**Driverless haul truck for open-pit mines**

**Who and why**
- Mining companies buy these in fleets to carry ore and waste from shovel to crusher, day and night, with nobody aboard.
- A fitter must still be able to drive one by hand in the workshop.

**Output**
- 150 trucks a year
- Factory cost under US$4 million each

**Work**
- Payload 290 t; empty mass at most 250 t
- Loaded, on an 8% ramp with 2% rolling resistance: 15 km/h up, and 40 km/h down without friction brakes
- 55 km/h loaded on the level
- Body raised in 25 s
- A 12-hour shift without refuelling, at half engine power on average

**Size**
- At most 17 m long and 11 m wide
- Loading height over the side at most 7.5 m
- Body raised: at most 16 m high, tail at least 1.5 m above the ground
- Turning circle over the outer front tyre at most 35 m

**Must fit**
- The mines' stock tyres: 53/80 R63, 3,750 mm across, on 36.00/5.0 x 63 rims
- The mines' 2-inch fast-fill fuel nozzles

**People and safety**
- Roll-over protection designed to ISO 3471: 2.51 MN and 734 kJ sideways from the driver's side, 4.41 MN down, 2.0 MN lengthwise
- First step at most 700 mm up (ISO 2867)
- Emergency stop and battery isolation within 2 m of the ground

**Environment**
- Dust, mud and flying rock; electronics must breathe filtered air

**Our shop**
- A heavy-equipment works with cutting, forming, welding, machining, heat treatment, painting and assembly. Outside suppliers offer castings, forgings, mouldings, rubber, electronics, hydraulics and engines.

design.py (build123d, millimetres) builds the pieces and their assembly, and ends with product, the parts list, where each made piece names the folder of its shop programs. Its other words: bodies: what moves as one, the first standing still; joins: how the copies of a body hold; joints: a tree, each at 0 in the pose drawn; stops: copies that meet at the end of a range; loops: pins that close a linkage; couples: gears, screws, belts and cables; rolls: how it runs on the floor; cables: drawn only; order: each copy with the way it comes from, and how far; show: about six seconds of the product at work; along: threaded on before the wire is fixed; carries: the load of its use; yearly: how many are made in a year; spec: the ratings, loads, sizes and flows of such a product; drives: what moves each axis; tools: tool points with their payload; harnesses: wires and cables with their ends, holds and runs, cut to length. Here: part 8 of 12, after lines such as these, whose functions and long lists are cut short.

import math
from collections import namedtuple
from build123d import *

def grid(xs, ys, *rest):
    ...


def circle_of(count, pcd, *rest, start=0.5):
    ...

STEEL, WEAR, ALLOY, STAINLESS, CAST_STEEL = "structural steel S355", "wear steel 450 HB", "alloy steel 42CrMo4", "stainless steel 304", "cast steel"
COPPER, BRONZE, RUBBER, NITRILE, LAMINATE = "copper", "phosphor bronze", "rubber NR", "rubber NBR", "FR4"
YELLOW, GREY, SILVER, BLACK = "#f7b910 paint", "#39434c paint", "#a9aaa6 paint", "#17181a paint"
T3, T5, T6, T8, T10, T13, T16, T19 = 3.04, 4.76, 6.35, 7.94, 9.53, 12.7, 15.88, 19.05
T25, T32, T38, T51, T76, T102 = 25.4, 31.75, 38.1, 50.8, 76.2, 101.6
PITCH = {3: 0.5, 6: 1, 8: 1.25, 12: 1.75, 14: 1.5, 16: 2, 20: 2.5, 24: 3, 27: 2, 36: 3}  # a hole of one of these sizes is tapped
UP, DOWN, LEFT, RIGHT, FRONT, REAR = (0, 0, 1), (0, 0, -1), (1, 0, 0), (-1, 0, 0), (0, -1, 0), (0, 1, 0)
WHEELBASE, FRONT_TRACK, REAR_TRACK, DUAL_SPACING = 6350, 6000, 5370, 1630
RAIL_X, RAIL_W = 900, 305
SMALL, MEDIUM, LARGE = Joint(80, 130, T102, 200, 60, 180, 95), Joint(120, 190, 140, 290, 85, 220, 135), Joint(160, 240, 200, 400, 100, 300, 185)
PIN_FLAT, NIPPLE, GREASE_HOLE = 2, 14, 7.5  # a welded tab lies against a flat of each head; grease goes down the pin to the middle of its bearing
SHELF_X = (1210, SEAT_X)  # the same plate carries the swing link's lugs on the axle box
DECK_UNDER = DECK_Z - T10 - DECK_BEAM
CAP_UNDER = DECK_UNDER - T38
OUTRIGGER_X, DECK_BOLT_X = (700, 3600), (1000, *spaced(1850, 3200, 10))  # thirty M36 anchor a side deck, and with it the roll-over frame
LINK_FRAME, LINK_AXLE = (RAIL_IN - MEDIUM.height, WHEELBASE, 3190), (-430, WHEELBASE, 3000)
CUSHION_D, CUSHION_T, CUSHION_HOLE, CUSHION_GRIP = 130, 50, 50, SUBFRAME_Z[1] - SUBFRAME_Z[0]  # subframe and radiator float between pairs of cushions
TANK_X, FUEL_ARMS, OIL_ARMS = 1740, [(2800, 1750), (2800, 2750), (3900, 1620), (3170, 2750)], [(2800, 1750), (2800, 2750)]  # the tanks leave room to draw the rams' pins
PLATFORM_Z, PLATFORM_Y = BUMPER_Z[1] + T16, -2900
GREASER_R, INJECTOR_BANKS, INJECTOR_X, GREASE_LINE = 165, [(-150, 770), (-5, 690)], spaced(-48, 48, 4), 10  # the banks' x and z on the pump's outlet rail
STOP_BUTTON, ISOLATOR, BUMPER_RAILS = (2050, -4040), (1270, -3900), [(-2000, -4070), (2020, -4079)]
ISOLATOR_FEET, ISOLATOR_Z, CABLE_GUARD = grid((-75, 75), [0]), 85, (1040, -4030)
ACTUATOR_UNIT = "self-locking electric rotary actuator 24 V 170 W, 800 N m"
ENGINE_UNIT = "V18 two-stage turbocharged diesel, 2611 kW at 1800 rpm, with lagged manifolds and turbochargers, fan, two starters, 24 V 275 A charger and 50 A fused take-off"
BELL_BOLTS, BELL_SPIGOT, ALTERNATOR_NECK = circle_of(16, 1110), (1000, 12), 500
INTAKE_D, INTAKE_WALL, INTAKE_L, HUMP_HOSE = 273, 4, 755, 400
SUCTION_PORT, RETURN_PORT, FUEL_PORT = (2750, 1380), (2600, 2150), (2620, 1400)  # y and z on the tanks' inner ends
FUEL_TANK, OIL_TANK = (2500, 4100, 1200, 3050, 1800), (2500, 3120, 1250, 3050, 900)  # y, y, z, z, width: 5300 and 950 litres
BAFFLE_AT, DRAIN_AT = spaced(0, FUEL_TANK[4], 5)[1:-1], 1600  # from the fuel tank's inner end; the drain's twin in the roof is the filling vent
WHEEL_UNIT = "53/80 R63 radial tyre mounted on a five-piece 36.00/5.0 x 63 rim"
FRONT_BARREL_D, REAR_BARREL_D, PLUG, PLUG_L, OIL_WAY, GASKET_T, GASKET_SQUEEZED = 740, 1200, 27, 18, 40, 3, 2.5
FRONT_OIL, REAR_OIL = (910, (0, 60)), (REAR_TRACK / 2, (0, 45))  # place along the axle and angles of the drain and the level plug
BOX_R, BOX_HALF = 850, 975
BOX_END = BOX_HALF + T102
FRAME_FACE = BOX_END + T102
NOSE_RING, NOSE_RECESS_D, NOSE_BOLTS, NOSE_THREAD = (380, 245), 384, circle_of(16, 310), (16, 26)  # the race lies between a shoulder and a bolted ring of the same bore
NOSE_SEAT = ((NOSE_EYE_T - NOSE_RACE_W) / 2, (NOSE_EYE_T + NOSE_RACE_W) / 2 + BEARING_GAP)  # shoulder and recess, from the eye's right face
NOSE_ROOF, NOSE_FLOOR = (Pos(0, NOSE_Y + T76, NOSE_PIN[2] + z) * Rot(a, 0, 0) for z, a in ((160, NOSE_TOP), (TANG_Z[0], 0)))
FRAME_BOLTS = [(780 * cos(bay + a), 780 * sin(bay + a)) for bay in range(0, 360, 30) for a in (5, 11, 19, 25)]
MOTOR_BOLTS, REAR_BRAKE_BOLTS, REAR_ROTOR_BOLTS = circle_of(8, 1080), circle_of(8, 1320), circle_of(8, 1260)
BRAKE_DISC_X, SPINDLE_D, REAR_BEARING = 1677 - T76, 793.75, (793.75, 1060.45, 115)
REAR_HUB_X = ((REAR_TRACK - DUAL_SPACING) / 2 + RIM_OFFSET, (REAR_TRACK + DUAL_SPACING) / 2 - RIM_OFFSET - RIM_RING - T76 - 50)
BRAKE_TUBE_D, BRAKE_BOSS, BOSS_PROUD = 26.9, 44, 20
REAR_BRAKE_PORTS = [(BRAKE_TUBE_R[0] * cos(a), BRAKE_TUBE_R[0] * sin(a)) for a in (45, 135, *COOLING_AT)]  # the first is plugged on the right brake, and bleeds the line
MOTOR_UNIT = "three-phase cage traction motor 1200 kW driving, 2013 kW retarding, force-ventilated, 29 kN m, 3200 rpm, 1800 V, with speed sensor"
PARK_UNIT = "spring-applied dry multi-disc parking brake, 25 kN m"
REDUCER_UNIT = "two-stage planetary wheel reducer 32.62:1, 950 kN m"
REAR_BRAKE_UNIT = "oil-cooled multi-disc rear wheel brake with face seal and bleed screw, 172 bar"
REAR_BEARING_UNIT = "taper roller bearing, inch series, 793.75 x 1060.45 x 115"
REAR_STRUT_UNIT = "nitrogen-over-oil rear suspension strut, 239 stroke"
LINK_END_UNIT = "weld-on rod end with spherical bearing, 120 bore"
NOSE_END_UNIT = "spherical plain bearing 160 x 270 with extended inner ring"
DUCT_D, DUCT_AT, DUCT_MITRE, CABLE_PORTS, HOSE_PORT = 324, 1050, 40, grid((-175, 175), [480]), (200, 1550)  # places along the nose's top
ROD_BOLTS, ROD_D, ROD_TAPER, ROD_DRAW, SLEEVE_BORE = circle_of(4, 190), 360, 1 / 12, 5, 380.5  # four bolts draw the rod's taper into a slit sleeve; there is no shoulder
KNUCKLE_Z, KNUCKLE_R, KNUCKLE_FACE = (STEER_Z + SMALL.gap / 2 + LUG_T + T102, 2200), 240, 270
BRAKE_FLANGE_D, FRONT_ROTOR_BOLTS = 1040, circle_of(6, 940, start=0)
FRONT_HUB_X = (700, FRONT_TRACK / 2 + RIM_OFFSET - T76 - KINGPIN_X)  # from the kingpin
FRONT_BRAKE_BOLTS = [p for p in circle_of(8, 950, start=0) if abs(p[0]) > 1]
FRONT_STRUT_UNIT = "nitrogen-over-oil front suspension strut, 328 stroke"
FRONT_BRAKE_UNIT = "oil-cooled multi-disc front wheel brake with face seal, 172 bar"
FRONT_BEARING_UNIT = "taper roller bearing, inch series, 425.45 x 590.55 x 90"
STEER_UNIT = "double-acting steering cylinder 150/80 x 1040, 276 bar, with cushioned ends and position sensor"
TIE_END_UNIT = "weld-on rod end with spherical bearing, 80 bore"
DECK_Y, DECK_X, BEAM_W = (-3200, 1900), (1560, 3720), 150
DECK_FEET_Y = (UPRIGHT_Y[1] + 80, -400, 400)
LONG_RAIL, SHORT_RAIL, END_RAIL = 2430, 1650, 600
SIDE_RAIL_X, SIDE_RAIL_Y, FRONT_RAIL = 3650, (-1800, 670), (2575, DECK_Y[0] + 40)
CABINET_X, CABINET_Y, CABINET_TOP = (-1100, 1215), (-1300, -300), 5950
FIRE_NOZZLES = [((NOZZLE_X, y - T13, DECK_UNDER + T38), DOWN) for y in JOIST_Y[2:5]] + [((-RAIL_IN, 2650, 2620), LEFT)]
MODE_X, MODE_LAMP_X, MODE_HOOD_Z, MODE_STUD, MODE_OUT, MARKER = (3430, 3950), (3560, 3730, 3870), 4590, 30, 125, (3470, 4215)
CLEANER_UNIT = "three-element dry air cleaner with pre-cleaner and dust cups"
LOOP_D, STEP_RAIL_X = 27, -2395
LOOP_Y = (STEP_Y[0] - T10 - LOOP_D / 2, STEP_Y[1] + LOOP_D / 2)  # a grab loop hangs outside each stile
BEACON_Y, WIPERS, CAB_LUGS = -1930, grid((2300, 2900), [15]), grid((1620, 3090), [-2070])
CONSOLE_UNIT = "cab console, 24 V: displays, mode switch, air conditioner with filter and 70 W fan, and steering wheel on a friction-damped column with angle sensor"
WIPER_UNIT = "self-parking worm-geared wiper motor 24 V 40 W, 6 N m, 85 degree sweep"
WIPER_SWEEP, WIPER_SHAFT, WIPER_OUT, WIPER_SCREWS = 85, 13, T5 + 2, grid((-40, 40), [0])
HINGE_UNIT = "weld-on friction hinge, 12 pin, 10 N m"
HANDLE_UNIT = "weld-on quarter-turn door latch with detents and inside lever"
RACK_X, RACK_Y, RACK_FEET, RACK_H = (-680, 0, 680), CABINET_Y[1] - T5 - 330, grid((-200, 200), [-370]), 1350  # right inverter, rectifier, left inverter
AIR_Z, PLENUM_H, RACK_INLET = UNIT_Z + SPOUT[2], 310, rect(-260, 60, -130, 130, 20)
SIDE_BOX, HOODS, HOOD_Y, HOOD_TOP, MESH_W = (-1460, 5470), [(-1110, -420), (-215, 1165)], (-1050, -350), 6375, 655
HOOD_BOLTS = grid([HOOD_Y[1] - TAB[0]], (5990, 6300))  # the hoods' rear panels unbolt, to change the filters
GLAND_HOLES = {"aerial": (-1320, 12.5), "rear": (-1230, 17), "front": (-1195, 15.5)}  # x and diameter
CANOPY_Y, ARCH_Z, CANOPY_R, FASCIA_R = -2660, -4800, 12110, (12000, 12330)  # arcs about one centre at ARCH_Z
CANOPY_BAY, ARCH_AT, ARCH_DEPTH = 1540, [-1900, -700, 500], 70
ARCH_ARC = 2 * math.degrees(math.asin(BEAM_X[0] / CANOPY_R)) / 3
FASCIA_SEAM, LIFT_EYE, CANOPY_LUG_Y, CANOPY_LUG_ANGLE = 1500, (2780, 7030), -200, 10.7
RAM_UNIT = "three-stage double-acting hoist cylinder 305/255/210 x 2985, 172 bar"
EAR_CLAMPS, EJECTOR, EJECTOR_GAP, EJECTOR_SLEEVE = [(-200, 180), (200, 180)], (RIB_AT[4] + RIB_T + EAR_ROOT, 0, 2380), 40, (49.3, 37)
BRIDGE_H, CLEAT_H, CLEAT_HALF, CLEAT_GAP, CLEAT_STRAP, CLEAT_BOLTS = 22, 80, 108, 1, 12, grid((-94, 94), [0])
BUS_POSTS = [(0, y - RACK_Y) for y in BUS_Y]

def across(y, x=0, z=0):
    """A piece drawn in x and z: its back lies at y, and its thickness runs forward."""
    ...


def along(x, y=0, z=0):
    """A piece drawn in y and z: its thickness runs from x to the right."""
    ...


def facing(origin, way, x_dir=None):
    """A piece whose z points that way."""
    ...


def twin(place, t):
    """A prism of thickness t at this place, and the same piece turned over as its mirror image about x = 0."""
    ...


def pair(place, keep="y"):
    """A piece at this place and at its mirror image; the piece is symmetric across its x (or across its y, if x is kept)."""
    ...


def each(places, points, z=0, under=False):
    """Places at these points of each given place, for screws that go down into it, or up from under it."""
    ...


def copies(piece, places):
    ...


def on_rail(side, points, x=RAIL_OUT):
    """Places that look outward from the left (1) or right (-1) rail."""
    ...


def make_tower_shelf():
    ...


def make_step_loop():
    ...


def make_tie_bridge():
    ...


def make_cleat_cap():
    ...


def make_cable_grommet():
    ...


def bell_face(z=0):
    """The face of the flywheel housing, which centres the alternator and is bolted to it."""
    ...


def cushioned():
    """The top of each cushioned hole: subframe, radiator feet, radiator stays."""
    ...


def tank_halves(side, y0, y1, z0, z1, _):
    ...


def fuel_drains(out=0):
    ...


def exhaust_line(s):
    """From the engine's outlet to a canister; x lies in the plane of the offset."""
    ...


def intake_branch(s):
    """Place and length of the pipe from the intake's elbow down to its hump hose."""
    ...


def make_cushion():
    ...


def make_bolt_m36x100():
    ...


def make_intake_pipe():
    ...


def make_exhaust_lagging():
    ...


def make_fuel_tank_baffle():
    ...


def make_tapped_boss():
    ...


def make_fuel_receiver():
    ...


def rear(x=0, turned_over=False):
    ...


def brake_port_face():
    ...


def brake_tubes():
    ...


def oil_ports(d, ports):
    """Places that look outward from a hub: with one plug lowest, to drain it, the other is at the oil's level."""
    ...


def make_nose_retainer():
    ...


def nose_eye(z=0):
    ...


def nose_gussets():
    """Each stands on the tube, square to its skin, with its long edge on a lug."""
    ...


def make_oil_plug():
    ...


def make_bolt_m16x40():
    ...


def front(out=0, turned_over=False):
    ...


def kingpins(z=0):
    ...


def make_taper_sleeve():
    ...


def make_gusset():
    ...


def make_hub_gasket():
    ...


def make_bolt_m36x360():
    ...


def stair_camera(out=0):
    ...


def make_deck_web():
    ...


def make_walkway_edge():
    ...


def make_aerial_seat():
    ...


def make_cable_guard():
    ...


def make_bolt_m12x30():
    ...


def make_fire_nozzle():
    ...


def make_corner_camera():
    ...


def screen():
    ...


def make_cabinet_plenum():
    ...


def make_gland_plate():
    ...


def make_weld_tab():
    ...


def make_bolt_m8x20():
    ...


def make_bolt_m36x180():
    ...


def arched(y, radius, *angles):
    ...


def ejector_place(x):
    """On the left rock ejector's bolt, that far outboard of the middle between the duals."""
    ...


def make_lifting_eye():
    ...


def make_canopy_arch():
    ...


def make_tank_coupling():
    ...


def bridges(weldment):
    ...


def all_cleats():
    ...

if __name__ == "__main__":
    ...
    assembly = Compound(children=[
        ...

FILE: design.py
        *copies(make_intake_pipe(), [intake_branch(s)[0] * Rot(180, 0, 0) * Pos(0, 0, -INTAKE_L) for s in (1, -1)]),  # Intake pipe
        *copies(make_tower_shelf(), [Pos(LINK_AXLE[0] - sum(SHELF_X) / 2, WHEELBASE, LINK_AXLE[2] - MEDIUM.height - T38)]),  # Tower shelf
        *copies(make_canopy_arch(), [p for angles in ([0], (-ARCH_ARC, ARCH_ARC)) for y in ARCH_AT for p in arched(y, CANOPY_R, *angles)]),  # Canopy arch
        *copies(make_bolt_m36x180(), each(rear(FRAME_FACE), FRAME_BOLTS)),  # Bolt M36x180
        *copies(make_tie_bridge(), bridges("fire line") + bridges("frame, oil and grease")),  # Tie bridge
        *copies(make_tie_bridge(), [p * Location(Plane((BOX_R, -T8 / 2, BOX_END + 45), UP, REAR)) for p in brake_tubes()]),  # Tie bridge
        *copies(make_oil_plug(), [hub * p for hub in front() for p in oil_ports(FRONT_BARREL_D, FRONT_OIL)] + [hub * p for hub in rear() for p in oil_ports(REAR_BARREL_D, REAR_OIL)]),  # Oil plug
        *copies(make_oil_plug(), each(rear(BRAKE_DISC_X - BOSS_PROUD)[1], REAR_BRAKE_PORTS[:1], under=True)),  # Oil plug
        *copies(make_hub_gasket(), front(FRONT_HUB_X[1] + T76)),  # Hub gasket
        *copies(make_taper_sleeve(), kingpins()),  # Taper sleeve
        *copies(make_cushion(), each(cushioned(), [(0, 0)], -CUSHION_GRIP, True) + cushioned()),  # Cushion
        *copies(make_bolt_m36x360(), each(cushioned(), [(0, 0)], CUSHION_T)),  # Bolt M36x360
        *copies(make_bolt_m36x100(), each(Pos(0, 0, CAP_UNDER), [(s * x, y) for s in (1, -1) for x in DECK_BOLT_X for y in DECK_FEET_Y if x > DECK_X[0] or y > DECK_FEET_Y[0]], under=True)),  # Bolt M36x100
        *copies(make_deck_web(), [p for y in DECK_FEET_Y for p in twin(across(y + 30 + T13), T13)]),  # Deck web
        *copies(make_fuel_tank_baffle(), [tank_halves(-1, *FUEL_TANK)[0] * Pos(0, 0, z) for z in BAFFLE_AT]),  # Fuel tank baffle
        *copies(make_fuel_receiver(), on_rail(-1, [FUEL_PORT], TANK_X + FUEL_TANK[4] + 2 * T19)),  # Fuel receiver
        *copies(make_tapped_boss(), fuel_drains()),  # Tapped boss
        *copies(make_tank_coupling(), fuel_drains(T38)),  # Tank coupling
        *copies(make_exhaust_lagging(), [exhaust_line(s) for s in (1, -1)]),  # Exhaust lagging
        *copies(make_cleat_cap(), all_cleats()),  # Cleat cap
        *copies(make_cable_grommet(), all_cleats() + each(NOSE_ROOF, CABLE_PORTS[::-1])),  # Cable grommet
        *copies(make_bolt_m12x30(), each([p * facing((0, CLEAT_GAP + CLEAT_STRAP, T25 / 2), REAR) for p in all_cleats()], CLEAT_BOLTS)),  # Bolt M12x30
        *copies(make_gland_plate(), [NOSE_ROOF * Pos(*HOSE_PORT, T25) * Pos(-GLAND_HOLES["rear"][0], 0)]),  # Gland plate
        *copies(make_fire_nozzle(), [facing(*head) for head in FIRE_NOZZLES]),  # Fire nozzle
        *copies(make_cabinet_plenum(), [Pos(0, 0, AIR_Z - PLENUM_H / 2)]),  # Cabinet plenum
        *copies(make_deck_web(), [Pos(CABINET_X[0] - DECK_X[0] - BEAM_W, CABINET_Y[1] - DECK_UNDER - T38, AIR_Z + z) for z in (-PLENUM_H / 2 - T13, PLENUM_H / 2)]),  # Deck web
        *copies(make_weld_tab(), [along(x, *p) * Rot(0, 0, 90) for x0, x1 in HOODS for x in (x0 + T3, x1 - T3 - T13) for p in HOOD_BOLTS]),  # Weld tab
        *copies(make_bolt_m12x30(), [facing((xs[k], *p), way) for k, way in enumerate((RIGHT, LEFT)) for xs in HOODS for p in HOOD_BOLTS]),  # Bolt M12x30
        *copies(make_lifting_eye(), [p * Location(Plane((-T25 / 2, 0, 0), REAR, LEFT)) for p in arched(CANOPY_LUG_Y, CANOPY_R, -CANOPY_LUG_ANGLE, CANOPY_LUG_ANGLE)]),  # Lifting eye
        *copies(make_aerial_seat(), [stair_camera()]),  # Aerial seat
        *copies(make_corner_camera(), [stair_camera(T19)]),  # Corner camera
        *copies(make_bolt_m8x20(), each(each(screen(), WIPERS, T5), WIPER_SCREWS)),  # Bolt M8x20
        *copies(make_walkway_edge(), [across(y + (SIDE_RAIL_Y[1] - SIDE_RAIL_Y[0]) / 2) for y in SIDE_RAIL_Y]),  # Walkway edge
        *copies(make_step_loop(), [Pos(x, y) for x, y in zip((BUMPER_RAILS[0][0] - END_RAIL / 2, STEP_RAIL_X), LOOP_Y)]),  # Step loop
        Pos(*CABLE_GUARD, PLATFORM_Z) * make_cable_guard(),  # Cable guard-1
        *copies(make_gusset(), nose_gussets()),  # Gusset
        nose_eye(NOSE_SEAT[1]) * make_nose_retainer(),  # Nose retainer-1
        *copies(make_bolt_m16x40(), each(nose_eye(NOSE_SEAT[1]), NOSE_BOLTS, T19)),  # Bolt M16x40
        *copies(make_tapped_boss(), twin(ejector_place(-EJECTOR_GAP / 2 - T51 - T38), T38)),  # Tapped boss
        *copies(make_bolt_m36x180(), pair(ejector_place(EJECTOR_GAP / 2 + T51))),  # Bolt M36x180
    ])


def made(folder, material, finish, **more):
    return {"folder": folder, "material": material, "finish": finish, **more}


def bought(name, finish, kg, **more):
    return {"bought": name, "finish": finish, "material": "steel", "grams": kg * 1000, **more}


def threads(points, d, depth, on=Location()):
    return [{"male": False, "d": d, "pitch": PITCH[d], "from": list((on * Pos(x, y)).position), "to": list((on * Pos(x, y, -depth)).position)} for x, y in points]


def shank(d, length):
    return [{"male": True, "d": d, "pitch": PITCH[d], "from": [0, 0, 0], "to": [0, 0, -length]}]


def named(text):
    """Copies from a list such as 'Pin-1..4, Cap-2'."""
    names = []
    for item in text.split(", "):
        name, _, numbers = item.rpartition("-")
        first, _, last = numbers.partition("..")
        names += [f"{name}-{k}" for k in range(int(first), int(last) + 1)] if last else [item]
    return names


def joined(kind, copy, others):
    return [[copy, other, kind] for other in named(others)]


def put(text, way=None, travel=None, **more):
    return {"put": named(text), **({"from": way, "travel": travel} if way else {}), **more}


def group(name, steps):
    return {"group": name, "steps": steps}


PIECES = {
    "Front rail web": made("front_rail_web", STEEL, YELLOW),
    "Front top flange": made("front_top_flange", STEEL, YELLOW),
    "Front bottom flange": made("front_bottom_flange", STEEL, YELLOW),
    "Engine bay web": made("engine_bay_web", STEEL, YELLOW),
    "Belly web": made("belly_web", STEEL, YELLOW),
    "Rear rail web": made("rear_rail_web", STEEL, YELLOW),
    "Tail web": made("tail_web", STEEL, YELLOW),
    "Middle top flange": made("middle_top_flange", STEEL, YELLOW),
    "Middle bottom flange": made("middle_bottom_flange", STEEL, YELLOW),
    "Rear bottom flange": made("rear_bottom_flange", STEEL, YELLOW),
    "Tail bottom flange": made("tail_bottom_flange", STEEL, YELLOW),
    "Rail diaphragm": made("rail_diaphragm", STEEL, YELLOW),
    "Rear top flange": made("rear_top_flange", STEEL, YELLOW),
    "Tail wrapper": made("tail_wrapper", STEEL, YELLOW),
    "Bumper": made("bumper", STEEL, YELLOW),
    "Front cross tube": made("front_cross_tube", STEEL, YELLOW),
    "Middle cross tube": made("middle_cross_tube", STEEL, YELLOW),
    "Tail cross tube": made("tail_cross_tube", STEEL, YELLOW),
    "Front tube cap": made("front_tube_cap", STEEL, YELLOW),
    "Cross tube cap": made("cross_tube_cap", STEEL, YELLOW),
    "Pivot boss": made("pivot_boss", STEEL, YELLOW),
    "Collar face": made("collar_face", STEEL, YELLOW),
    "Collar inner skin": made("collar_inner_skin", STEEL, YELLOW),
    "Collar crown skin": made("collar_crown_skin", STEEL, YELLOW),
    "Collar keel skin": made("collar_keel_skin", STEEL, YELLOW),
    "Tower shelf": made("tower_shelf", STEEL, YELLOW),
    "Tower apron": made("tower_apron", STEEL, YELLOW),
    "Strut seat": made("strut_seat", STEEL, YELLOW),
    "Outrigger web": made("outrigger_web", STEEL, YELLOW),
    "Outrigger cap": made("outrigger_cap", STEEL, YELLOW),
    "Upright front": made("upright_front", STEEL, YELLOW),
    "Upright back": made("upright_back", STEEL, YELLOW),
    "Upright inner edge": made("upright_inner_edge", STEEL, YELLOW),
    "Upright saddle": made("upright_saddle", STEEL, YELLOW),
    "Upright outer edge": made("upright_outer_edge", STEEL, YELLOW),
    "Plenum floor": made("plenum_floor", STEEL, YELLOW),
    "Upright cap": made("upright_cap", STEEL, YELLOW),
    "Nose lug": made("nose_lug", STEEL, YELLOW),
    "Hoist bracket": made("hoist_bracket", STEEL, YELLOW),
    "Medium lug": made("medium_lug", STEEL, YELLOW),
    "Steering cross plate": made("steering_cross_plate", STEEL, YELLOW),
    "Small lug": made("small_lug", STEEL, YELLOW),
    "Module bearer": made("module_bearer", STEEL, YELLOW),
    "Canister bearer": made("canister_bearer", STEEL, YELLOW),
    "Radiator shelf": made("radiator_shelf", STEEL, YELLOW),
    "Tank arm": made("tank_arm", STEEL, YELLOW),
    "Tank flange": made("tank_flange", STEEL, YELLOW),
    "Mounting pad": made("mounting_pad", STEEL, YELLOW),
    "Platform": made("platform", STEEL, YELLOW),
    "Platform skirt": made("platform_skirt", STEEL, YELLOW),
    "Bumper cap": made("bumper_cap", STEEL, YELLOW),
    "Battery box wall": made("battery_box_wall", STEEL, YELLOW),
    "Sensor floor": made("sensor_floor", STEEL, YELLOW),
    "Sensor cheek": made("sensor_cheek", STEEL, YELLOW),
    "Sensor front": made("sensor_front", STEEL, YELLOW),
    "Step stile": made("step_stile", STEEL, YELLOW),
    "Fold front bracket": made("fold_front_bracket", STEEL, YELLOW),
    "Fold rear bracket": made("fold_rear_bracket", STEEL, YELLOW),
    "End handrail": made("end_handrail", STEEL, GREY),
    "End knee rail": made("end_knee_rail", STEEL, GREY),
    "Boarding rail": made("boarding_rail", STEEL, GREY),
    "Tail lamp bar": made("tail_lamp_bar", STEEL, YELLOW),
    "Tie bridge": made("tie_bridge", STEEL, YELLOW),
    "Cable cleat": made("cable_cleat", STEEL, YELLOW),
    "Cleat cap": made("cleat_cap", STEEL, YELLOW),
    "Cable grommet": bought("split cable grommet 104/128 with star insert for six cores", "black rubber", 0.5, material="rubber EPDM"),
    "Earth boss": bought("weld-on earthing boss with M12 screw terminal", "zinc steel", 0.4),
    "Subframe beam": made("subframe_beam", STEEL, YELLOW),
    "Cushion": bought("centre-bonded anti-vibration mount 130 x 50 with steel face plate and sleeve, 4 kN/mm, 30 kN", "black rubber", 2.2),
    "Engine": bought(ENGINE_UNIT, YELLOW, 11500, threads=threads(BELL_BOLTS, 24, 45, bell_face())),
    "Fan": bought(ENGINE_UNIT, BLACK, 247),
    "Bolt M36x100": bought("hexagon bolt ISO 8676 M36x3x100 10.9, zinc flake", "zinc steel", 1.3, threads=shank(36, 100)),
    "Alternator": bought("traction alternator 2600 kVA, 1800 V, with plug-in flywheel coupling and cooling impeller", GREY, 4200),
    "Pump set": bought("tandem gear pump 908 L/min, piston pump 242 L/min and twin brake cooling pump 2 x 150 L/min, with DN 150 inlet elbow and guarded drive shaft", BLACK, 460),
    "Radiator": bought("radiator 7 m2 with fan shroud", "#26282a paint", 2600),
    "Bolt M24x60": {"bought": "ISO4017 M24x60"},
    "Intake pipe": made("intake_pipe", STEEL, SILVER),
    "Exhaust canister": bought("insulated double-wall catalyst and silencer canister", "stainless steel", 380),
    "Exhaust pipe": made("exhaust_pipe", STAINLESS, "stainless steel"),
    "Exhaust lagging": bought("clamp-on exhaust insulation jacket for 219 pipe, 30 of silica mat in an oil-tight stainless skin, a band clip every 450", "stainless steel", 28),
    "Tail pipe": made("tail_pipe", STAINLESS, "stainless steel"),
    "Accumulator": bought("piston accumulator 60 L, 276 bar, with bracket", BLACK, 290),
    "Valve block": bought("electro-hydraulic proportional valve manifold with filter, 24 V", GREY, 140),
    "Fuel tank end": made("fuel_tank_end", STEEL, YELLOW),
    "Fuel tank shell": made("fuel_tank_shell", STEEL, YELLOW),
    "Fuel tank baffle": made("fuel_tank_baffle", STEEL, YELLOW),
    "Tapped boss": made("tapped_boss", STEEL, YELLOW),
    "Fuel cock": bought("weld-in fuel shut-off valve with strainer, DN25", "zinc steel", 2.5),
    "Fuel receiver": bought("weld-in 2 inch fast-fill fuel receiver with check valve and dust cap, 570 L/min", "zinc steel", 3),
    "Oil tank back": made("oil_tank_back", STEEL, YELLOW),
    "Oil tank end": made("oil_tank_end", STEEL, YELLOW),
    "Oil tank shell": made("oil_tank_shell", STEEL, YELLOW),
    "Suction strainer": bought("weld-in suction strainer with shut-off valve, DN 150, 1500 L/min", "zinc steel", 28),
    "Return filter": bought("weld-in return filter with bypass, 1500 L/min", "zinc steel", 25),
    "Pivot bush": made("pivot_bush", BRONZE, "bronze"),
    "Axle shell": made("axle_shell", STEEL, YELLOW),
    "Axle end ring": made("axle_end_ring", STEEL, YELLOW),
    "Nose side": made("nose_side", STEEL, YELLOW),
    "Nose top": made("nose_top", STEEL, YELLOW),
    "Nose bottom": made("nose_bottom", STEEL, YELLOW),
    "Nose wing": made("nose_wing", STEEL, YELLOW),
    "Nose end plate": made("nose_end_plate", STEEL, YELLOW),
    "Nose eye": made("nose_eye", STEEL, YELLOW),
    "Nose retainer": made("nose_retainer", STEEL, YELLOW),
    "Nose race": bought(NOSE_END_UNIT, "steel", 8),
    "Nose ball": bought(NOSE_END_UNIT, "steel", 23),
    "Strut foot lug": made("strut_foot_lug", STEEL, YELLOW),
    "Link saddle": made("link_saddle", STEEL, YELLOW),
    "Hatch cheek": made("hatch_cheek", STEEL, YELLOW),
    "Hatch sill": made("hatch_sill", STEEL, YELLOW),
    "Hatch ring": made("hatch_ring", STEEL, YELLOW),
    "Wheel frame": made("wheel_frame", CAST_STEEL, YELLOW),
    "Brake tube": made("brake_tube", STEEL, YELLOW),
    "Rear hub": made("rear_hub", CAST_STEEL, YELLOW),
    "Rear bearing cup": bought(REAR_BEARING_UNIT, "steel", 110),
    "Rear bearing cone": bought(REAR_BEARING_UNIT, "steel", 150),
    "Dowel": bought("heavy spring pin ISO 8752 50 x 120", "steel", 1.1),
    "Rear brake rotor": bought(REAR_BRAKE_UNIT, GREY, 750, threads=threads(REAR_ROTOR_BOLTS, 24, 36, Pos(0, 0, REAR_HUB_X[0] - BRAKE_DISC_X - 2 * T76))),
    "Rear brake housing": bought(REAR_BRAKE_UNIT, YELLOW, 1100, threads=threads(REAR_BRAKE_BOLTS, 36, 60, Rot(180, 0, 0)) + threads(REAR_BRAKE_PORTS[1:2], PLUG, BOSS_PROUD, brake_port_face())),
    "Bolt M24x100": {"bought": "ISO4017 M24x100"},
    "Bolt M36x130": bought("hexagon bolt ISO 8676 M36x3x130 10.9, zinc flake", "zinc steel", 1.5, threads=shank(36, 130)),
    "Splined retainer": made("splined_retainer", ALLOY, "steel"),
    "Motor stator": bought(MOTOR_UNIT, GREY, 2700, threads=threads(circle_of(4, 560), 24, 36, Pos(0, 0, 260) * Rot(180, 0, 0))),
    "Motor rotor": bought(MOTOR_UNIT, "copper", 1400),
    "Parking brake housing": bought(PARK_UNIT, BLACK, 130),
    "Parking brake discs": bought(PARK_UNIT, "steel", 35),
    "Swing link tube": made("swing_link_tube", STEEL, YELLOW),
    "Swing link eye": bought(LINK_END_UNIT, YELLOW, 38),
    "Swing link ball": bought(LINK_END_UNIT, "steel", 12),
    "Nose pin": made("nose_pin", ALLOY, "steel"),
    "Pin cap": made("pin_cap", STEEL, YELLOW),
    "Rear strut housing": bought(REAR_STRUT_UNIT, YELLOW, 520),
    "Rear strut rod": bought(REAR_STRUT_UNIT, "chrome", 430),
    "Rear strut ball": bought(REAR_STRUT_UNIT, "steel", 12),
    "Medium pin": made("medium_pin", ALLOY, "steel"),
    "Bolt M16x40": {"bought": "ISO4017 M16x40"},
    "Front strut housing": bought(FRONT_STRUT_UNIT, YELLOW, 1250),
    "Front strut rod": bought(FRONT_STRUT_UNIT, "chrome", 1400, threads=threads(ROD_BOLTS, 36, 75, Pos(0, 0, KNUCKLE_Z[0] + ROD_DRAW) * Rot(180, 0, 0))),
    "Taper sleeve": bought("slit steel taper sleeve 1:12, 380.5 x 360 x 697, supplied with the front strut", "steel", 150),
    "Knuckle foot": made("knuckle_foot", STEEL, YELLOW),
    "Knuckle": made("knuckle", CAST_STEEL, YELLOW),
    "Front hub": made("front_hub", CAST_STEEL, YELLOW),
    "Gusset": made("gusset", STEEL, YELLOW),
    "Front bearing cup": bought(FRONT_BEARING_UNIT, "steel", 32),

    "Front bearing cone": bought(FRONT_BEARING_UNIT, "steel", 48),
    "Front brake rotor": bought(FRONT_BRAKE_UNIT, GREY, 480, threads=threads(FRONT_ROTOR_BOLTS, 36, 58, Pos(0, 0, FRONT_HUB_X[0] - KNUCKLE_FACE - T76))),
    "Front brake housing": bought(FRONT_BRAKE_UNIT, YELLOW, 800, threads=threads(FRONT_BRAKE_BOLTS, 36, 60, Rot(180, 0, 0))),
    "Steering arm plate": made("steering_arm_plate", STEEL, YELLOW),
    "Steering arm sleeve": made("steering_arm_sleeve", STEEL, YELLOW),
    "Bearing retainer": made("bearing_retainer", STEEL, "steel"),
    "Hub cap": made("hub_cap", STEEL, YELLOW),
    "Hub gasket": made("hub_gasket", NITRILE, "black rubber"),
    "Tie rod bar": made("tie_rod_bar", STEEL, YELLOW),
    "Tie rod eye": bought(TIE_END_UNIT, YELLOW, 15),
    "Tie rod ball": bought(TIE_END_UNIT, "steel", 4),
    "Bolt M36x360": bought("hexagon bolt ISO 8676 M36x3x360 10.9, zinc flake", "zinc steel", 3.3, threads=shank(36, 360)),
    "Steering barrel": bought(STEER_UNIT, YELLOW, 85),
    "Steering rod": bought(STEER_UNIT, "chrome", 50),
    "Steering ball": bought(STEER_UNIT, "steel", 4),
    "Small pin": made("small_pin", ALLOY, "steel"),
    "Deck stringer": made("deck_stringer", STEEL, YELLOW),
    "Side deck beam": made("side_deck_beam", STEEL, YELLOW),
    "Deck beam cap": made("deck_beam_cap", STEEL, YELLOW),
    "Side deck foot": made("side_deck_foot", STEEL, YELLOW),
    "Deck web": made("deck_web", STEEL, YELLOW),
    "Side deck plate": made("side_deck_plate", STEEL, GREY),
    "Deck pad": made("deck_pad", STEEL, YELLOW),
    "Toe board": made("toe_board", STEEL, GREY),
    "Long handrail": made("long_handrail", STEEL, GREY),
    "Long knee rail": made("long_knee_rail", STEEL, GREY),
    "Short handrail": made("short_handrail", STEEL, GREY),
    "Short knee rail": made("short_knee_rail", STEEL, GREY),
    "Stanchion": made("stanchion", STEEL, GREY),
    "Gate loop": made("gate_loop", STEEL, GREY),
    "Deck post": made("deck_post", STEEL, GREY),
    "Left mirror frame": made("left_mirror_frame", STEEL, GREY),
    "Right mirror frame": made("right_mirror_frame", STEEL, GREY),
    "Left mirror bar": made("left_mirror_bar", STEEL, GREY),
    "Right mirror bar": made("right_mirror_bar", STEEL, GREY),
    "Mode lamp shelf": made("mode_lamp_shelf", STEEL, YELLOW),
    "Mode lamp hood": made("mode_lamp_hood", STEEL, YELLOW),
    "Mast bracket": made("mast_bracket", STEEL, GREY),
    "Mast": made("mast", STEEL, YELLOW),
    "Mast collar": made("mast_collar", STEEL, GREY),
    "Mast brace": made("mast_brace", STEEL, BLACK),
    "Mast stay": made("mast_stay", STEEL, GREY),
    "Aerial seat": made("aerial_seat", STEEL, GREY),
    "Centre deck beam": made("centre_deck_beam", STEEL, YELLOW),
    "Centre deck foot": made("centre_deck_foot", STEEL, YELLOW),
    "Centre deck plate": made("centre_deck_plate", STEEL, GREY),
    "Rear deck plate": made("rear_deck_plate", STEEL, GREY),
    "Duct riser": made("duct_riser", STEEL, YELLOW),
    "Cooling duct": made("cooling_duct", STEEL, YELLOW),
    "Duct stub": made("duct_stub", STEEL, YELLOW),
    "Left air cleaner": bought(CLEANER_UNIT, YELLOW, 334),
    "Right air cleaner": bought(CLEANER_UNIT, YELLOW, 334),
    "Front mud flap": made("front_mud_flap", RUBBER, "#2c2d2f rubber"),
    "Front flap strip": made("front_flap_strip", STEEL, YELLOW),
    "Battery liner": made("battery_liner", RUBBER, "black rubber"),
    "Battery": bought("lead-acid battery 8D, 12 V 1450 CCA", "black plastic", 60),
    "Battery clamp": made("battery_clamp", STEEL, BLACK),
    "Bolt M16x260": {"bought": "ISO4017 M16x260"},
    "Isolator": bought("lockable two-pole battery isolator 24 V 1000 A, 3000 A for 30 s, with slow 1000 A starting fuse", "#c0201c plastic", 2.5),
    "Battery lid": made("battery_lid", STEEL, YELLOW),
    "Sensor": bought("forward radar head, 24 V 15 W, CAN", "#2c3a4c plastic", 4, threads=threads([(0, 0)], 12, 22, Rot(180, 0, 0))),
    "Lidar head": bought("forward lidar head, 24 V 15 W, CAN", "#cfccc4 plastic", 2, threads=threads([(0, 0)], 12, 22, Rot(180, 0, 0))),
    "Bolt M12x30": {"bought": "ISO4017 M12x30"},
    "Scanner": bought("3D laser scanner 24 V 60 W in its weather cover", "#1b1c1e plastic", 45),
    "Sensor visor": made("sensor_visor", STEEL, YELLOW),
    "Fire suppression tank": bought("fire suppression vessel 110 L with valve head", YELLOW, 230),
    "Greaser": bought("automatic grease pump with 40 kg reservoir, vent valve and outlet rail, 24 V", YELLOW, 106, threads=threads(INJECTOR_BANKS, NIPPLE, 16, across(-GREASER_R - 5))),
    "Injector bank": bought("bank of four single-line grease injectors, M14x1.5 banjo stud", "zinc steel", 2, threads=shank(NIPPLE, 14)),
    "Mode lamp": bought("LED mode beacon 24 V 8 W, M12 stud", "#e4ebe8 plastic", 0.5, threads=shank(12, MODE_STUD)),
    "Marker lamp": bought("LED marker lamp 24 V 3 W, M12 stud", "#e0501a plastic", 0.3, threads=shank(12, 12)),
    "Mirror": bought("mirror head 300 x 600 with side camera, video hub and short-range radio, powered over coax", "black plastic", 6, threads=threads([(0, 0)], 12, 25, Rot(180, 0, 0))),
    "Satellite aerial": bought("dual-band GNSS aerial, M16 stud", "#d9d4c4 plastic", 0.7, threads=shank(16, 18)),
    "Whip aerial": bought("fibreglass whip aerial 2.5 m, M16 stud", "black plastic", 1.5, threads=shank(16, 18)),
    "Grille header": made("grille_header", STEEL, GREY),
    "Header cap": made("header_cap", STEEL, GREY),
    "Grille post": made("grille_post", STEEL, GREY),
    "Grille foot": made("grille_foot", STEEL, GREY),
    "Grille bar": made("grille_bar", STEEL, GREY),
    "Lower grille": made("lower_grille", STEEL, SILVER),
    "Upper grille": made("upper_grille", STEEL, SILVER),
    "Upper lamp panel": made("upper_lamp_panel", STEEL, BLACK),
    "Lower lamp panel": made("lower_lamp_panel", STEEL, BLACK),
    "Hood side": made("hood_side", STEEL, YELLOW),
    "Ladder stile": made("ladder_stile", STEEL, YELLOW),
    "Ladder rung": made("ladder_rung", STEEL, YELLOW),
    "Grab rail": made("grab_rail", STEEL, GREY),
    "Landing bearer": made("landing_bearer", STEEL, GREY),
    "Landing plate": made("landing_plate", STEEL, GREY),
    "Stair stringer": made("stair_stringer", STEEL, GREY),
    "Landing fascia": made("landing_fascia", STEEL, GREY),
    "Stair tread": made("stair_tread", STEEL, GREY),
    "Stair post": made("stair_post", STEEL, GREY),
    "Stair knee rail": made("stair_knee_rail", STEEL, GREY),
    "Stair handrail": made("stair_handrail", STEEL, GREY),
    "Headlamp": bought("LED headlamp 24 V 36 W, M12 stud", "#e9ece4 plastic", 1.2, threads=shank(12, 12)),
    "Turn lamp": bought("amber LED lamp 24 V 10 W, M12 stud", "#f09a10 plastic", 1.2, threads=shank(12, 12)),
    "Folding stringer": made("folding_stringer", STEEL, GREY),
    "Folding handrail": made("folding_handrail", STEEL, GREY),
    "Stop button": bought("emergency stop station, two normally closed contacts, M16 stud", "#c0201c plastic", 0.5, threads=shank(16, 15)),
    "Stair actuator": bought(ACTUATOR_UNIT, BLACK, 12),
    "Stair actuator shaft": bought(ACTUATOR_UNIT, "steel", 16),
    "Tail lamp": bought("LED stop and tail lamp 24 V 10 W, M12 stud", "#c0201c plastic", 1.2, threads=shank(12, 12)),
    "Body switch": bought("inductive body position switch, 20 range, 24 V, CAN, M12 stud", "black plastic", 0.3, threads=shank(12, 12)),
    "Rear lidar": bought("rear lidar 24 V 15 W, CAN, M12 stud", "black plastic", 2, threads=shank(12, 12)),
    "Cab floor": made("cab_floor", STEEL, YELLOW),
    "Cab cross sill": made("cab_cross_sill", STEEL, YELLOW),
    "Cab side sill": made("cab_side_sill", STEEL, YELLOW),
    "Cab post": made("cab_post", STEEL, "#9fb0b2 paint"),
    "Seat": bought("air-suspension seat with belt", "#25282b plastic", 55),
    "Console": bought(CONSOLE_UNIT, "#25282b plastic", 148),
    "Steering wheel": bought(CONSOLE_UNIT, "black plastic", 2),
    "Cab side": made("cab_side", STEEL, GREY),
    "Cab front": made("cab_front", STEEL, GREY),
    "Windscreen frame": made("windscreen_frame", STEEL, GREY),
    "Cab back": made("cab_back", STEEL, GREY),
    "Cab vent": made("cab_vent", STEEL, "#22272c paint"),
    "Cab roof": made("cab_roof", STEEL, GREY),
    "Cab visor": made("cab_visor", STEEL, GREY),
    "Roof shield": made("roof_shield", STEEL, YELLOW),
    "Cab door": made("cab_door", STEEL, GREY),
    "Door latch": bought("weld-on door latch", "zinc steel", 0.8),
    "Windscreen": bought("laminated windscreen, tinted", "#47657a glass", 24, material="glass"),
    "Side glass": bought("toughened side glass 500 x 740, tinted", "#47657a glass", 10, material="glass"),
    "Wiper": bought("wiper arm and blade, serrated seat with M8 screw", "black plastic", 0.6, threads=shank(8, 12)),
    "Wiper motor": bought(WIPER_UNIT, BLACK, 1.4, threads=threads(WIPER_SCREWS, 8, 16)),
    "Wiper shaft": bought(WIPER_UNIT, "steel", 0.05, threads=threads([(0, 0)], 8, 14, Pos(0, 0, WIPER_OUT))),
    "Red beacon": bought("red LED retarder lamp 24 V 5 W, M12 stud", "#d0202c plastic", 0.4, threads=shank(12, 12)),
    "Amber beacon": bought("amber LED brake lamp 24 V 5 W, M12 stud", "#f07a10 plastic", 0.4, threads=shank(12, 12)),
    "Cabinet floor": made("cabinet_floor", STEEL, YELLOW),
    "Cabinet side": made("cabinet_side", STEEL, YELLOW),
    "Cabinet back": made("cabinet_back", STEEL, YELLOW),
    "Cabinet plenum": made("cabinet_plenum", STEEL, YELLOW),
    "Cabinet front": made("cabinet_front", STEEL, YELLOW),
    "Inverter": bought("air-cooled IGBT traction inverter 2400 kVA, 2400 V link, 770 A, with booted terminals in a gasketed back panel", "#6c7378 paint", 950, threads=threads(BUS_POSTS, 12, 25, Pos(0, 0, RACK_H + 25))),
    "Rectifier": bought("rectifier, link capacitors and retarding choppers, 2400 V 4 MW, with booted terminals in a gasketed back panel", "#6c7378 paint", 1100, threads=threads(BUS_POSTS, 12, 25, Pos(0, 0, RACK_H + 25))),
    "Link busbar": made("link_busbar", COPPER, "copper"),
    "Cabinet roof": made("cabinet_roof", STEEL, YELLOW),
    "Small hood": made("small_hood", STEEL, YELLOW),
    "Large hood": made("large_hood", STEEL, YELLOW),
    "Small hood frame": made("small_hood_frame", STEEL, YELLOW),
    "Large hood frame": made("large_hood_frame", STEEL, YELLOW),
    "Hood mesh": made("hood_mesh", STEEL, BLACK),
    "Controller box": made("controller_box", STEEL, YELLOW),
    "Controller back": made("controller_back", STEEL, YELLOW),
    "Weld tab": made("weld_tab", STEEL, YELLOW),
    "Cabinet door": made("cabinet_door", STEEL, YELLOW),
    "Standoff": bought("hexagon standoff M3 x 10, male-female", "brass", 0.002, threads=threads([(0, 0)], 3, 6, Pos(0, 0, 10)) + shank(3, 6)),
    "Stop board": made("stop_board", LAMINATE, "green plastic"),
    "Board screw": {"bought": "ISO7045 M3x6"},
    "Autonomy computer": bought("vehicle controller with GNSS receiver, inertial unit and radio, 24 V 60 W", "aluminium", 4),
    "Bolt M8x20": {"bought": "ISO4017 M8x20"},
    "Power module": bought("solid-state power distribution module 24 V 50 A, CAN", "aluminium", 2),
    "Grid floor": made("grid_floor", STEEL, YELLOW),
    "Grid side": made("grid_side", STEEL, YELLOW),
    "Grid stack": bought("fan-cooled retarding resistor stack 2013 kW", "#b4ada0 paint", 1050),
    "Grid end": made("grid_end", STEEL, YELLOW),
    "Grid roof": made("grid_roof", STEEL, GREY),
    "Bolt M24x50": {"bought": "ISO4017 M24x50"},
    "Blower": bought("centrifugal blower 3 m3/s at 9 kPa, 55 kW, with inlet filter, side spout and gasketed base outlet", YELLOW, 520),
    "Transformer": bought("force-ventilated auxiliary transformer 150 kVA", YELLOW, 780),
    "Brake cabinet": bought("brake valve cabinet with two accumulators, 24 V", YELLOW, 480),
    "Controller lid": made("controller_lid", STEEL, YELLOW),
    "Hatch door": made("hatch_door", STEEL, YELLOW),
    "Rim": bought(WHEEL_UNIT, YELLOW, 1750),
    "Tyre": bought(WHEEL_UNIT, "#2c2d2f rubber", 4354, material="rubber"),
    "Reducer drum": bought(REDUCER_UNIT, YELLOW, 1900),
    "Reducer ring gear": bought(REDUCER_UNIT, "steel", 1300),
    "Reducer sun shaft": bought(REDUCER_UNIT, "steel", 750),
    "Rim adapter": made("rim_adapter", STEEL, YELLOW),
    "Bolt M36x180": bought("hexagon bolt ISO 8676 M36x3x180 10.9, zinc flake", "zinc steel", 1.9, threads=shank(36, 180)),
    "Floor plate": made("floor_plate", WEAR, YELLOW),
    "Bilge plate": made("bilge_plate", WEAR, YELLOW),
    "Right tail bilge": made("right_tail_bilge", WEAR, YELLOW),
    "Left tail bilge": made("left_tail_bilge", WEAR, YELLOW),
    "Centre wall plate": made("centre_wall_plate", WEAR, YELLOW),
    "Middle wall plate": made("middle_wall_plate", WEAR, YELLOW),
    "Outer wall plate": made("outer_wall_plate", WEAR, YELLOW),
    "Front side plate": made("front_side_plate", WEAR, YELLOW),
    "Rear side plate": made("rear_side_plate", WEAR, YELLOW),
    "Top rail": made("top_rail", STEEL, YELLOW),
    "Knee cheek": made("knee_cheek", STEEL, YELLOW),
    "Knee soffit": made("knee_soffit", STEEL, YELLOW),
    "Knee cover": made("knee_cover", STEEL, YELLOW),
    "Canopy beam": made("canopy_beam", STEEL, YELLOW),
    "Canopy plate": made("canopy_plate", WEAR, YELLOW),
    "Outer fascia": made("outer_fascia", STEEL, YELLOW),
    "Centre fascia": made("centre_fascia", STEEL, YELLOW),
    "Fascia lip": made("fascia_lip", STEEL, YELLOW),
    "Fascia soffit": made("fascia_soffit", STEEL, YELLOW),
    "Lifting eye": made("lifting_eye", STEEL, YELLOW),
    "Canopy arch": made("canopy_arch", STEEL, YELLOW),
    "Canopy eave": made("canopy_eave", STEEL, YELLOW),
    "Eave gusset": made("eave_gusset", STEEL, YELLOW),
    "Rock wing": made("rock_wing", WEAR, YELLOW),
    "Sill web": made("sill_web", STEEL, YELLOW),
    "Tail sill": made("tail_sill", WEAR, YELLOW),
    "Sill diaphragm": made("sill_diaphragm", WEAR, YELLOW),
    "Sill sole": made("sill_sole", STEEL, YELLOW),
    "Floor rib": made("floor_rib", WEAR, YELLOW),
    "Keel rib": made("keel_rib", WEAR, YELLOW),
    "Inner hoist ear": made("inner_hoist_ear", STEEL, YELLOW),
    "Outer hoist ear": made("outer_hoist_ear", STEEL, YELLOW),
    "Pivot ear": made("pivot_ear", STEEL, YELLOW),
    "Tail liner": made("tail_liner", WEAR, YELLOW),
    "Bolt ear": made("bolt_ear", STEEL, YELLOW),
    "Ejector sleeve": made("ejector_sleeve", STEEL, "steel"),
    "Rock ejector": made("rock_ejector", STEEL, YELLOW),
    "Body pad": made("body_pad", RUBBER, "black rubber"),
    "Body mud flap": made("body_mud_flap", RUBBER, "black rubber"),
    "Body flap strip": made("body_flap_strip", STEEL, YELLOW),
    "Hoist barrel": bought(RAM_UNIT, YELLOW, 650),
    "Hoist first stage": bought(RAM_UNIT, "chrome", 220),
    "Hoist second stage": bought(RAM_UNIT, "chrome", 180),
    "Hoist rod": bought(RAM_UNIT, "chrome", 330),
    "Hoist ball": bought(RAM_UNIT, "steel", 12),
    "Tank coupling": bought("self-sealing tank coupling M36x3 with O-ring and breather", "zinc steel", 1.4, threads=shank(36, 36)),
    "Body pivot pin": made("body_pivot_pin", ALLOY, "steel"),
    "Pivot keeper": made("pivot_keeper", STEEL, YELLOW),
    "Rear bearing shim": made("rear_bearing_shim", STEEL, "steel"),
    "Front bearing shim": made("front_bearing_shim", STEEL, "steel"),
    "Subframe stool": made("subframe_stool", STEEL, YELLOW),
    "Radiator stay": made("radiator_stay", STEEL, YELLOW),
    "Grease nipple": bought("grease nipple DIN 71412 A M14x1.5", "zinc steel", 0.02, threads=shank(NIPPLE, 6)),
    "Oil plug": bought("magnetic hexagon socket port plug ISO 6149-4 M27x2 with O-ring", "zinc steel", 0.1, threads=shank(PLUG, PLUG_L)),
    "Tail sill sole": made("tail_sill_sole", WEAR, YELLOW),
    "Wall rib": made("wall_rib", WEAR, YELLOW),
    "Body sling": bought("wire-rope body-up sling 40 x 1800 with two open sockets, 200 kN", "zinc steel", 38, threads=threads(grid((0, 2 * RAIL_X), [0]), 36, 45, Pos(0, 0, -20))),
    "Cab header": made("cab_header", STEEL, GREY),
    "Cab side beam": made("cab_side_beam", STEEL, GREY),
    "Cab gusset": made("cab_gusset", STEEL, GREY),
    "Cab seat bar": made("cab_seat_bar", STEEL, YELLOW),
    "Door handle": bought(HANDLE_UNIT, "zinc steel", 0.6),
    "Door handle case": bought(HANDLE_UNIT, "zinc steel", 0.4),
    "Door hinge leaf": bought(HINGE_UNIT, YELLOW, 0.22),
    "Door hinge": bought(HINGE_UNIT, YELLOW, 0.21),
    "Cab door seal": made("cab_door_seal", RUBBER, "black rubber"),
    "Windscreen seal": made("windscreen_seal", RUBBER, "black rubber"),
    "Hood filter": bought("water-repellent panel filter 592 x 592 x 48, clipped into a gasketed weld-on frame", BLACK, 5),
    "Post plate": made("post_plate", STEEL, GREY),
    "Flap weight": made("flap_weight", STEEL, YELLOW),
    "Small bumper cover": made("small_bumper_cover", STEEL, YELLOW),
    "Bumper cover": made("bumper_cover", STEEL, YELLOW),
    "Rail foot plate": made("rail_foot_plate", STEEL, GREY),
    "Grab rail bracket": made("grab_rail_bracket", STEEL, GREY),
    "Fire extinguisher": bought("powder extinguisher 4 kg in a weld-on deck cup", "#c0201c paint", 8),
    "Fire valve": bought("fire suppression release valve with check valve, weld-on base", GREY, 9),
    "Fire nozzle": bought("in-line fire suppression head with three full-cone nozzles, weld-on base", "brass", 3),
    "Stub aerial": bought("rod aerial 2.4 GHz, M16 stud", "black plastic", 0.2, threads=shank(16, 16)),
    "Corner camera": bought("dome camera, powered over coax, M16 stud", "black plastic", 0.9, threads=shank(16, 16)),
    "Gland plate": made("gland_plate", RUBBER, "black rubber"),
    "Knee cap": made("knee_cap", STEEL, YELLOW),
    "Walkway edge": made("walkway_edge", STEEL, YELLOW),
    "Mirror strut": made("mirror_strut", STEEL, GREY),
    "Mirror tab": made("mirror_tab", STEEL, GREY),
    "Step loop": made("step_loop", STEEL, GREY),
    "Cable guard": made("cable_guard", STEEL, YELLOW),
}

BODIES = {
    "frame": named("Front rail web-1"),
    "axle": named("Axle shell-1..2, Axle end ring-1..2, Nose side-1..2, Nose top-1, Nose bottom-1, Nose wing-1..2, Nose end plate-1..2, Nose eye-1, "
        "Strut foot lug-1..4, Link saddle-1..3, Tower shelf-5, Medium lug-11..12, Hatch cheek-1..2, Hatch sill-1..2, Hatch ring-1, Wheel frame-1..2, "
        "Brake tube-1..3, Rear bearing cone-1..4, Rear brake housing-1..2, Dowel-9..16, Bolt M36x130-1..16, Splined retainer-1..2, Dowel-17..32, "
        "Bolt M36x130-17..64, Motor stator-1..2, Parking brake housing-1..2, Bolt M24x60-17..24, Bolt M36x100-17..32, Swing link ball-2, "
        "Rear strut ball-3..4, Medium pin-4..6, Pin cap-5..7, Bolt M24x60-29..31, Duct stub-1, Hatch door-1, Bolt M16x40-75..82, "
        "Reducer ring gear-1..2, Tie bridge-93..98, Earth boss-4, Brake tube-4..7, Rear bearing shim-1..2, Dowel-65..80, Weld tab-26..28, "
        "Grease nipple-4..6, Lifting eye-1, Tie bridge-112..115, Bolt M36x180-61..156, Tie bridge-146..152, Oil plug-9, Cable grommet-16..17, "
        "Gland plate-2, Nose race-1, Nose retainer-1, Bolt M16x40-89..104"),
    "left rear wheel": named("Rear hub-1, Rear bearing cup-1, Rear bearing cup-3, Dowel-1..4, Rear brake rotor-1, Bolt M24x100-1..8, Rim-3, Tyre-3, Bolt M36x100-93..116, "
        "Reducer drum-1, Bolt M24x100-17..22, Rim adapter-1, Bolt M36x180-1..30, Rim-5, Tyre-5, Bolt M36x100-141..164, Oil plug-5..6"),
    "right rear wheel": named("Rear hub-2, Rear bearing cup-2, Rear bearing cup-4, Dowel-5..8, Rear brake rotor-2, Bolt M24x100-9..16, Rim-4, Tyre-4, Bolt M36x100-117..140, "
        "Reducer drum-2, Bolt M24x100-23..28, Rim adapter-2, Bolt M36x180-31..60, Rim-6, Tyre-6, Bolt M36x100-165..188, Oil plug-7..8"),
    "left rotor": named("Motor rotor-1, Parking brake discs-1, Reducer sun shaft-1"),
    "right rotor": named("Motor rotor-2, Parking brake discs-2, Reducer sun shaft-2"),
    "swing link": named("Swing link tube-1, Swing link eye-1..2"),
    "left rear strut": named("Rear strut housing-1"),
    "right rear strut": named("Rear strut housing-2"),
    "left rear strut rod": named("Rear strut rod-1"),
    "right rear strut rod": named("Rear strut rod-2"),
    "left knuckle": named("Front strut rod-1, Knuckle foot-1, Knuckle-1, Front bearing cone-1, Front bearing cone-3, Front brake housing-1, Steering arm plate-1, "
        "Steering arm plate-3, Steering arm sleeve-1..2, Steering arm sleeve-5..6, Knuckle foot-3, Dowel-57..60, Bolt M36x130-105..110, "
        "Bearing retainer-1, Bolt M36x100-33..38, Tie rod ball-1, Bolt M36x360-1..4, Steering ball-3, Small pin-1, Small pin-3, Pin cap-8, Pin cap-10, "
        "Bolt M24x60-32, Bolt M24x60-34, Front bearing shim-1, Weld tab-33, Weld tab-35, Grease nipple-11, Grease nipple-13, Taper sleeve-1"),
    "right knuckle": named("Front strut rod-2, Knuckle foot-2, Knuckle-2, Front bearing cone-2, Front bearing cone-4, Front brake housing-2, Steering arm plate-2, "
        "Steering arm plate-4, Steering arm sleeve-3..4, Steering arm sleeve-7..8, Knuckle foot-4, Dowel-61..64, Bolt M36x130-111..116, "
        "Bearing retainer-2, Bolt M36x100-39..44, Tie rod ball-2, Bolt M36x360-5..8, Steering ball-4, Small pin-2, Small pin-4, Pin cap-9, Pin cap-11, "
        "Bolt M24x60-33, Bolt M24x60-35, Front bearing shim-2, Weld tab-34, Weld tab-36, Grease nipple-12, Grease nipple-14, Taper sleeve-2"),
    "left front wheel": named("Front hub-1, Front bearing cup-1, Front bearing cup-3, Dowel-49..52, Front brake rotor-1, Bolt M36x130-93..98, Hub cap-1, Bolt M16x40-9..24, "
        "Rim-1, Tyre-1, Bolt M36x100-45..68, Hub gasket-1, Oil plug-1..2"),
    "right front wheel": named("Front hub-2, Front bearing cup-2, Front bearing cup-4, Dowel-53..56, Front brake rotor-2, Bolt M36x130-99..104, Hub cap-2, "
        "Bolt M16x40-25..40, Rim-2, Tyre-2, Bolt M36x100-69..92, Hub gasket-2, Oil plug-3..4"),
    "tie rod": named("Tie rod bar-1, Tie rod eye-1..2"),
    "left steering barrel": named("Steering barrel-1"),
    "right steering barrel": named("Steering barrel-2"),
    "left steering rod": named("Steering rod-1"),
    "right steering rod": named("Steering rod-2"),
    "folding stair": named("Folding stringer-1..2, Stair tread-12..16, Folding handrail-1..2, Stair actuator shaft-1"),
    "body": named("Floor plate-1..12, Bilge plate-1..4, Right tail bilge-1, Left tail bilge-1, Centre wall plate-1, Middle wall plate-1..2, "
        "Outer wall plate-1..2, Front side plate-1..2, Rear side plate-1..2, Top rail-1..4, Knee cheek-1..4, Knee soffit-1..2, Knee cover-1..2, "
        "Canopy beam-1..2, Canopy plate-1..9, Outer fascia-1..2, Centre fascia-1, Fascia lip-1..3, Fascia soffit-1..3, Lifting eye-6..9, "
        "Canopy arch-1..9, Canopy eave-1..2, Eave gusset-1..4, Rock wing-1..2, Sill web-1..4, Tail sill-1..4, Sill diaphragm-1..14, Sill sole-1..2, "
        "Floor rib-1..14, Keel rib-1..7, Inner hoist ear-1..2, Outer hoist ear-1..2, Pivot ear-1..4, Tail liner-1..4, Bolt ear-17..20, "
        "Tapped boss-7..8, Ejector sleeve-1..2, Bolt M36x180-157..158, Body pad-1..8, Body mud flap-1..2, Body flap strip-1..2, "
        "Bolt M16x40-83..88, Hoist ball-3..4, Body pivot pin-1..2, Pivot keeper-1..4, Bolt M24x60-64..79, Medium pin-9..10, Pin cap-16..17, "
        "Bolt M24x60-80..81, Weld tab-31..32, Weld tab-40..41, Grease nipple-9..10, Grease nipple-18..19, Tail sill sole-1..2, Wall rib-1..6, "
        "Lifting eye-10..11, Body sling-1, Bolt M36x130-117..118, Floor rib-15..32, Sill diaphragm-15..32, Keel rib-8..16, Grease nipple-20..21, "
        "Lifting eye-14..15, Knee cap-1..2, Eave gusset-5..6"),
    "left ejector": named("Rock ejector-1"),
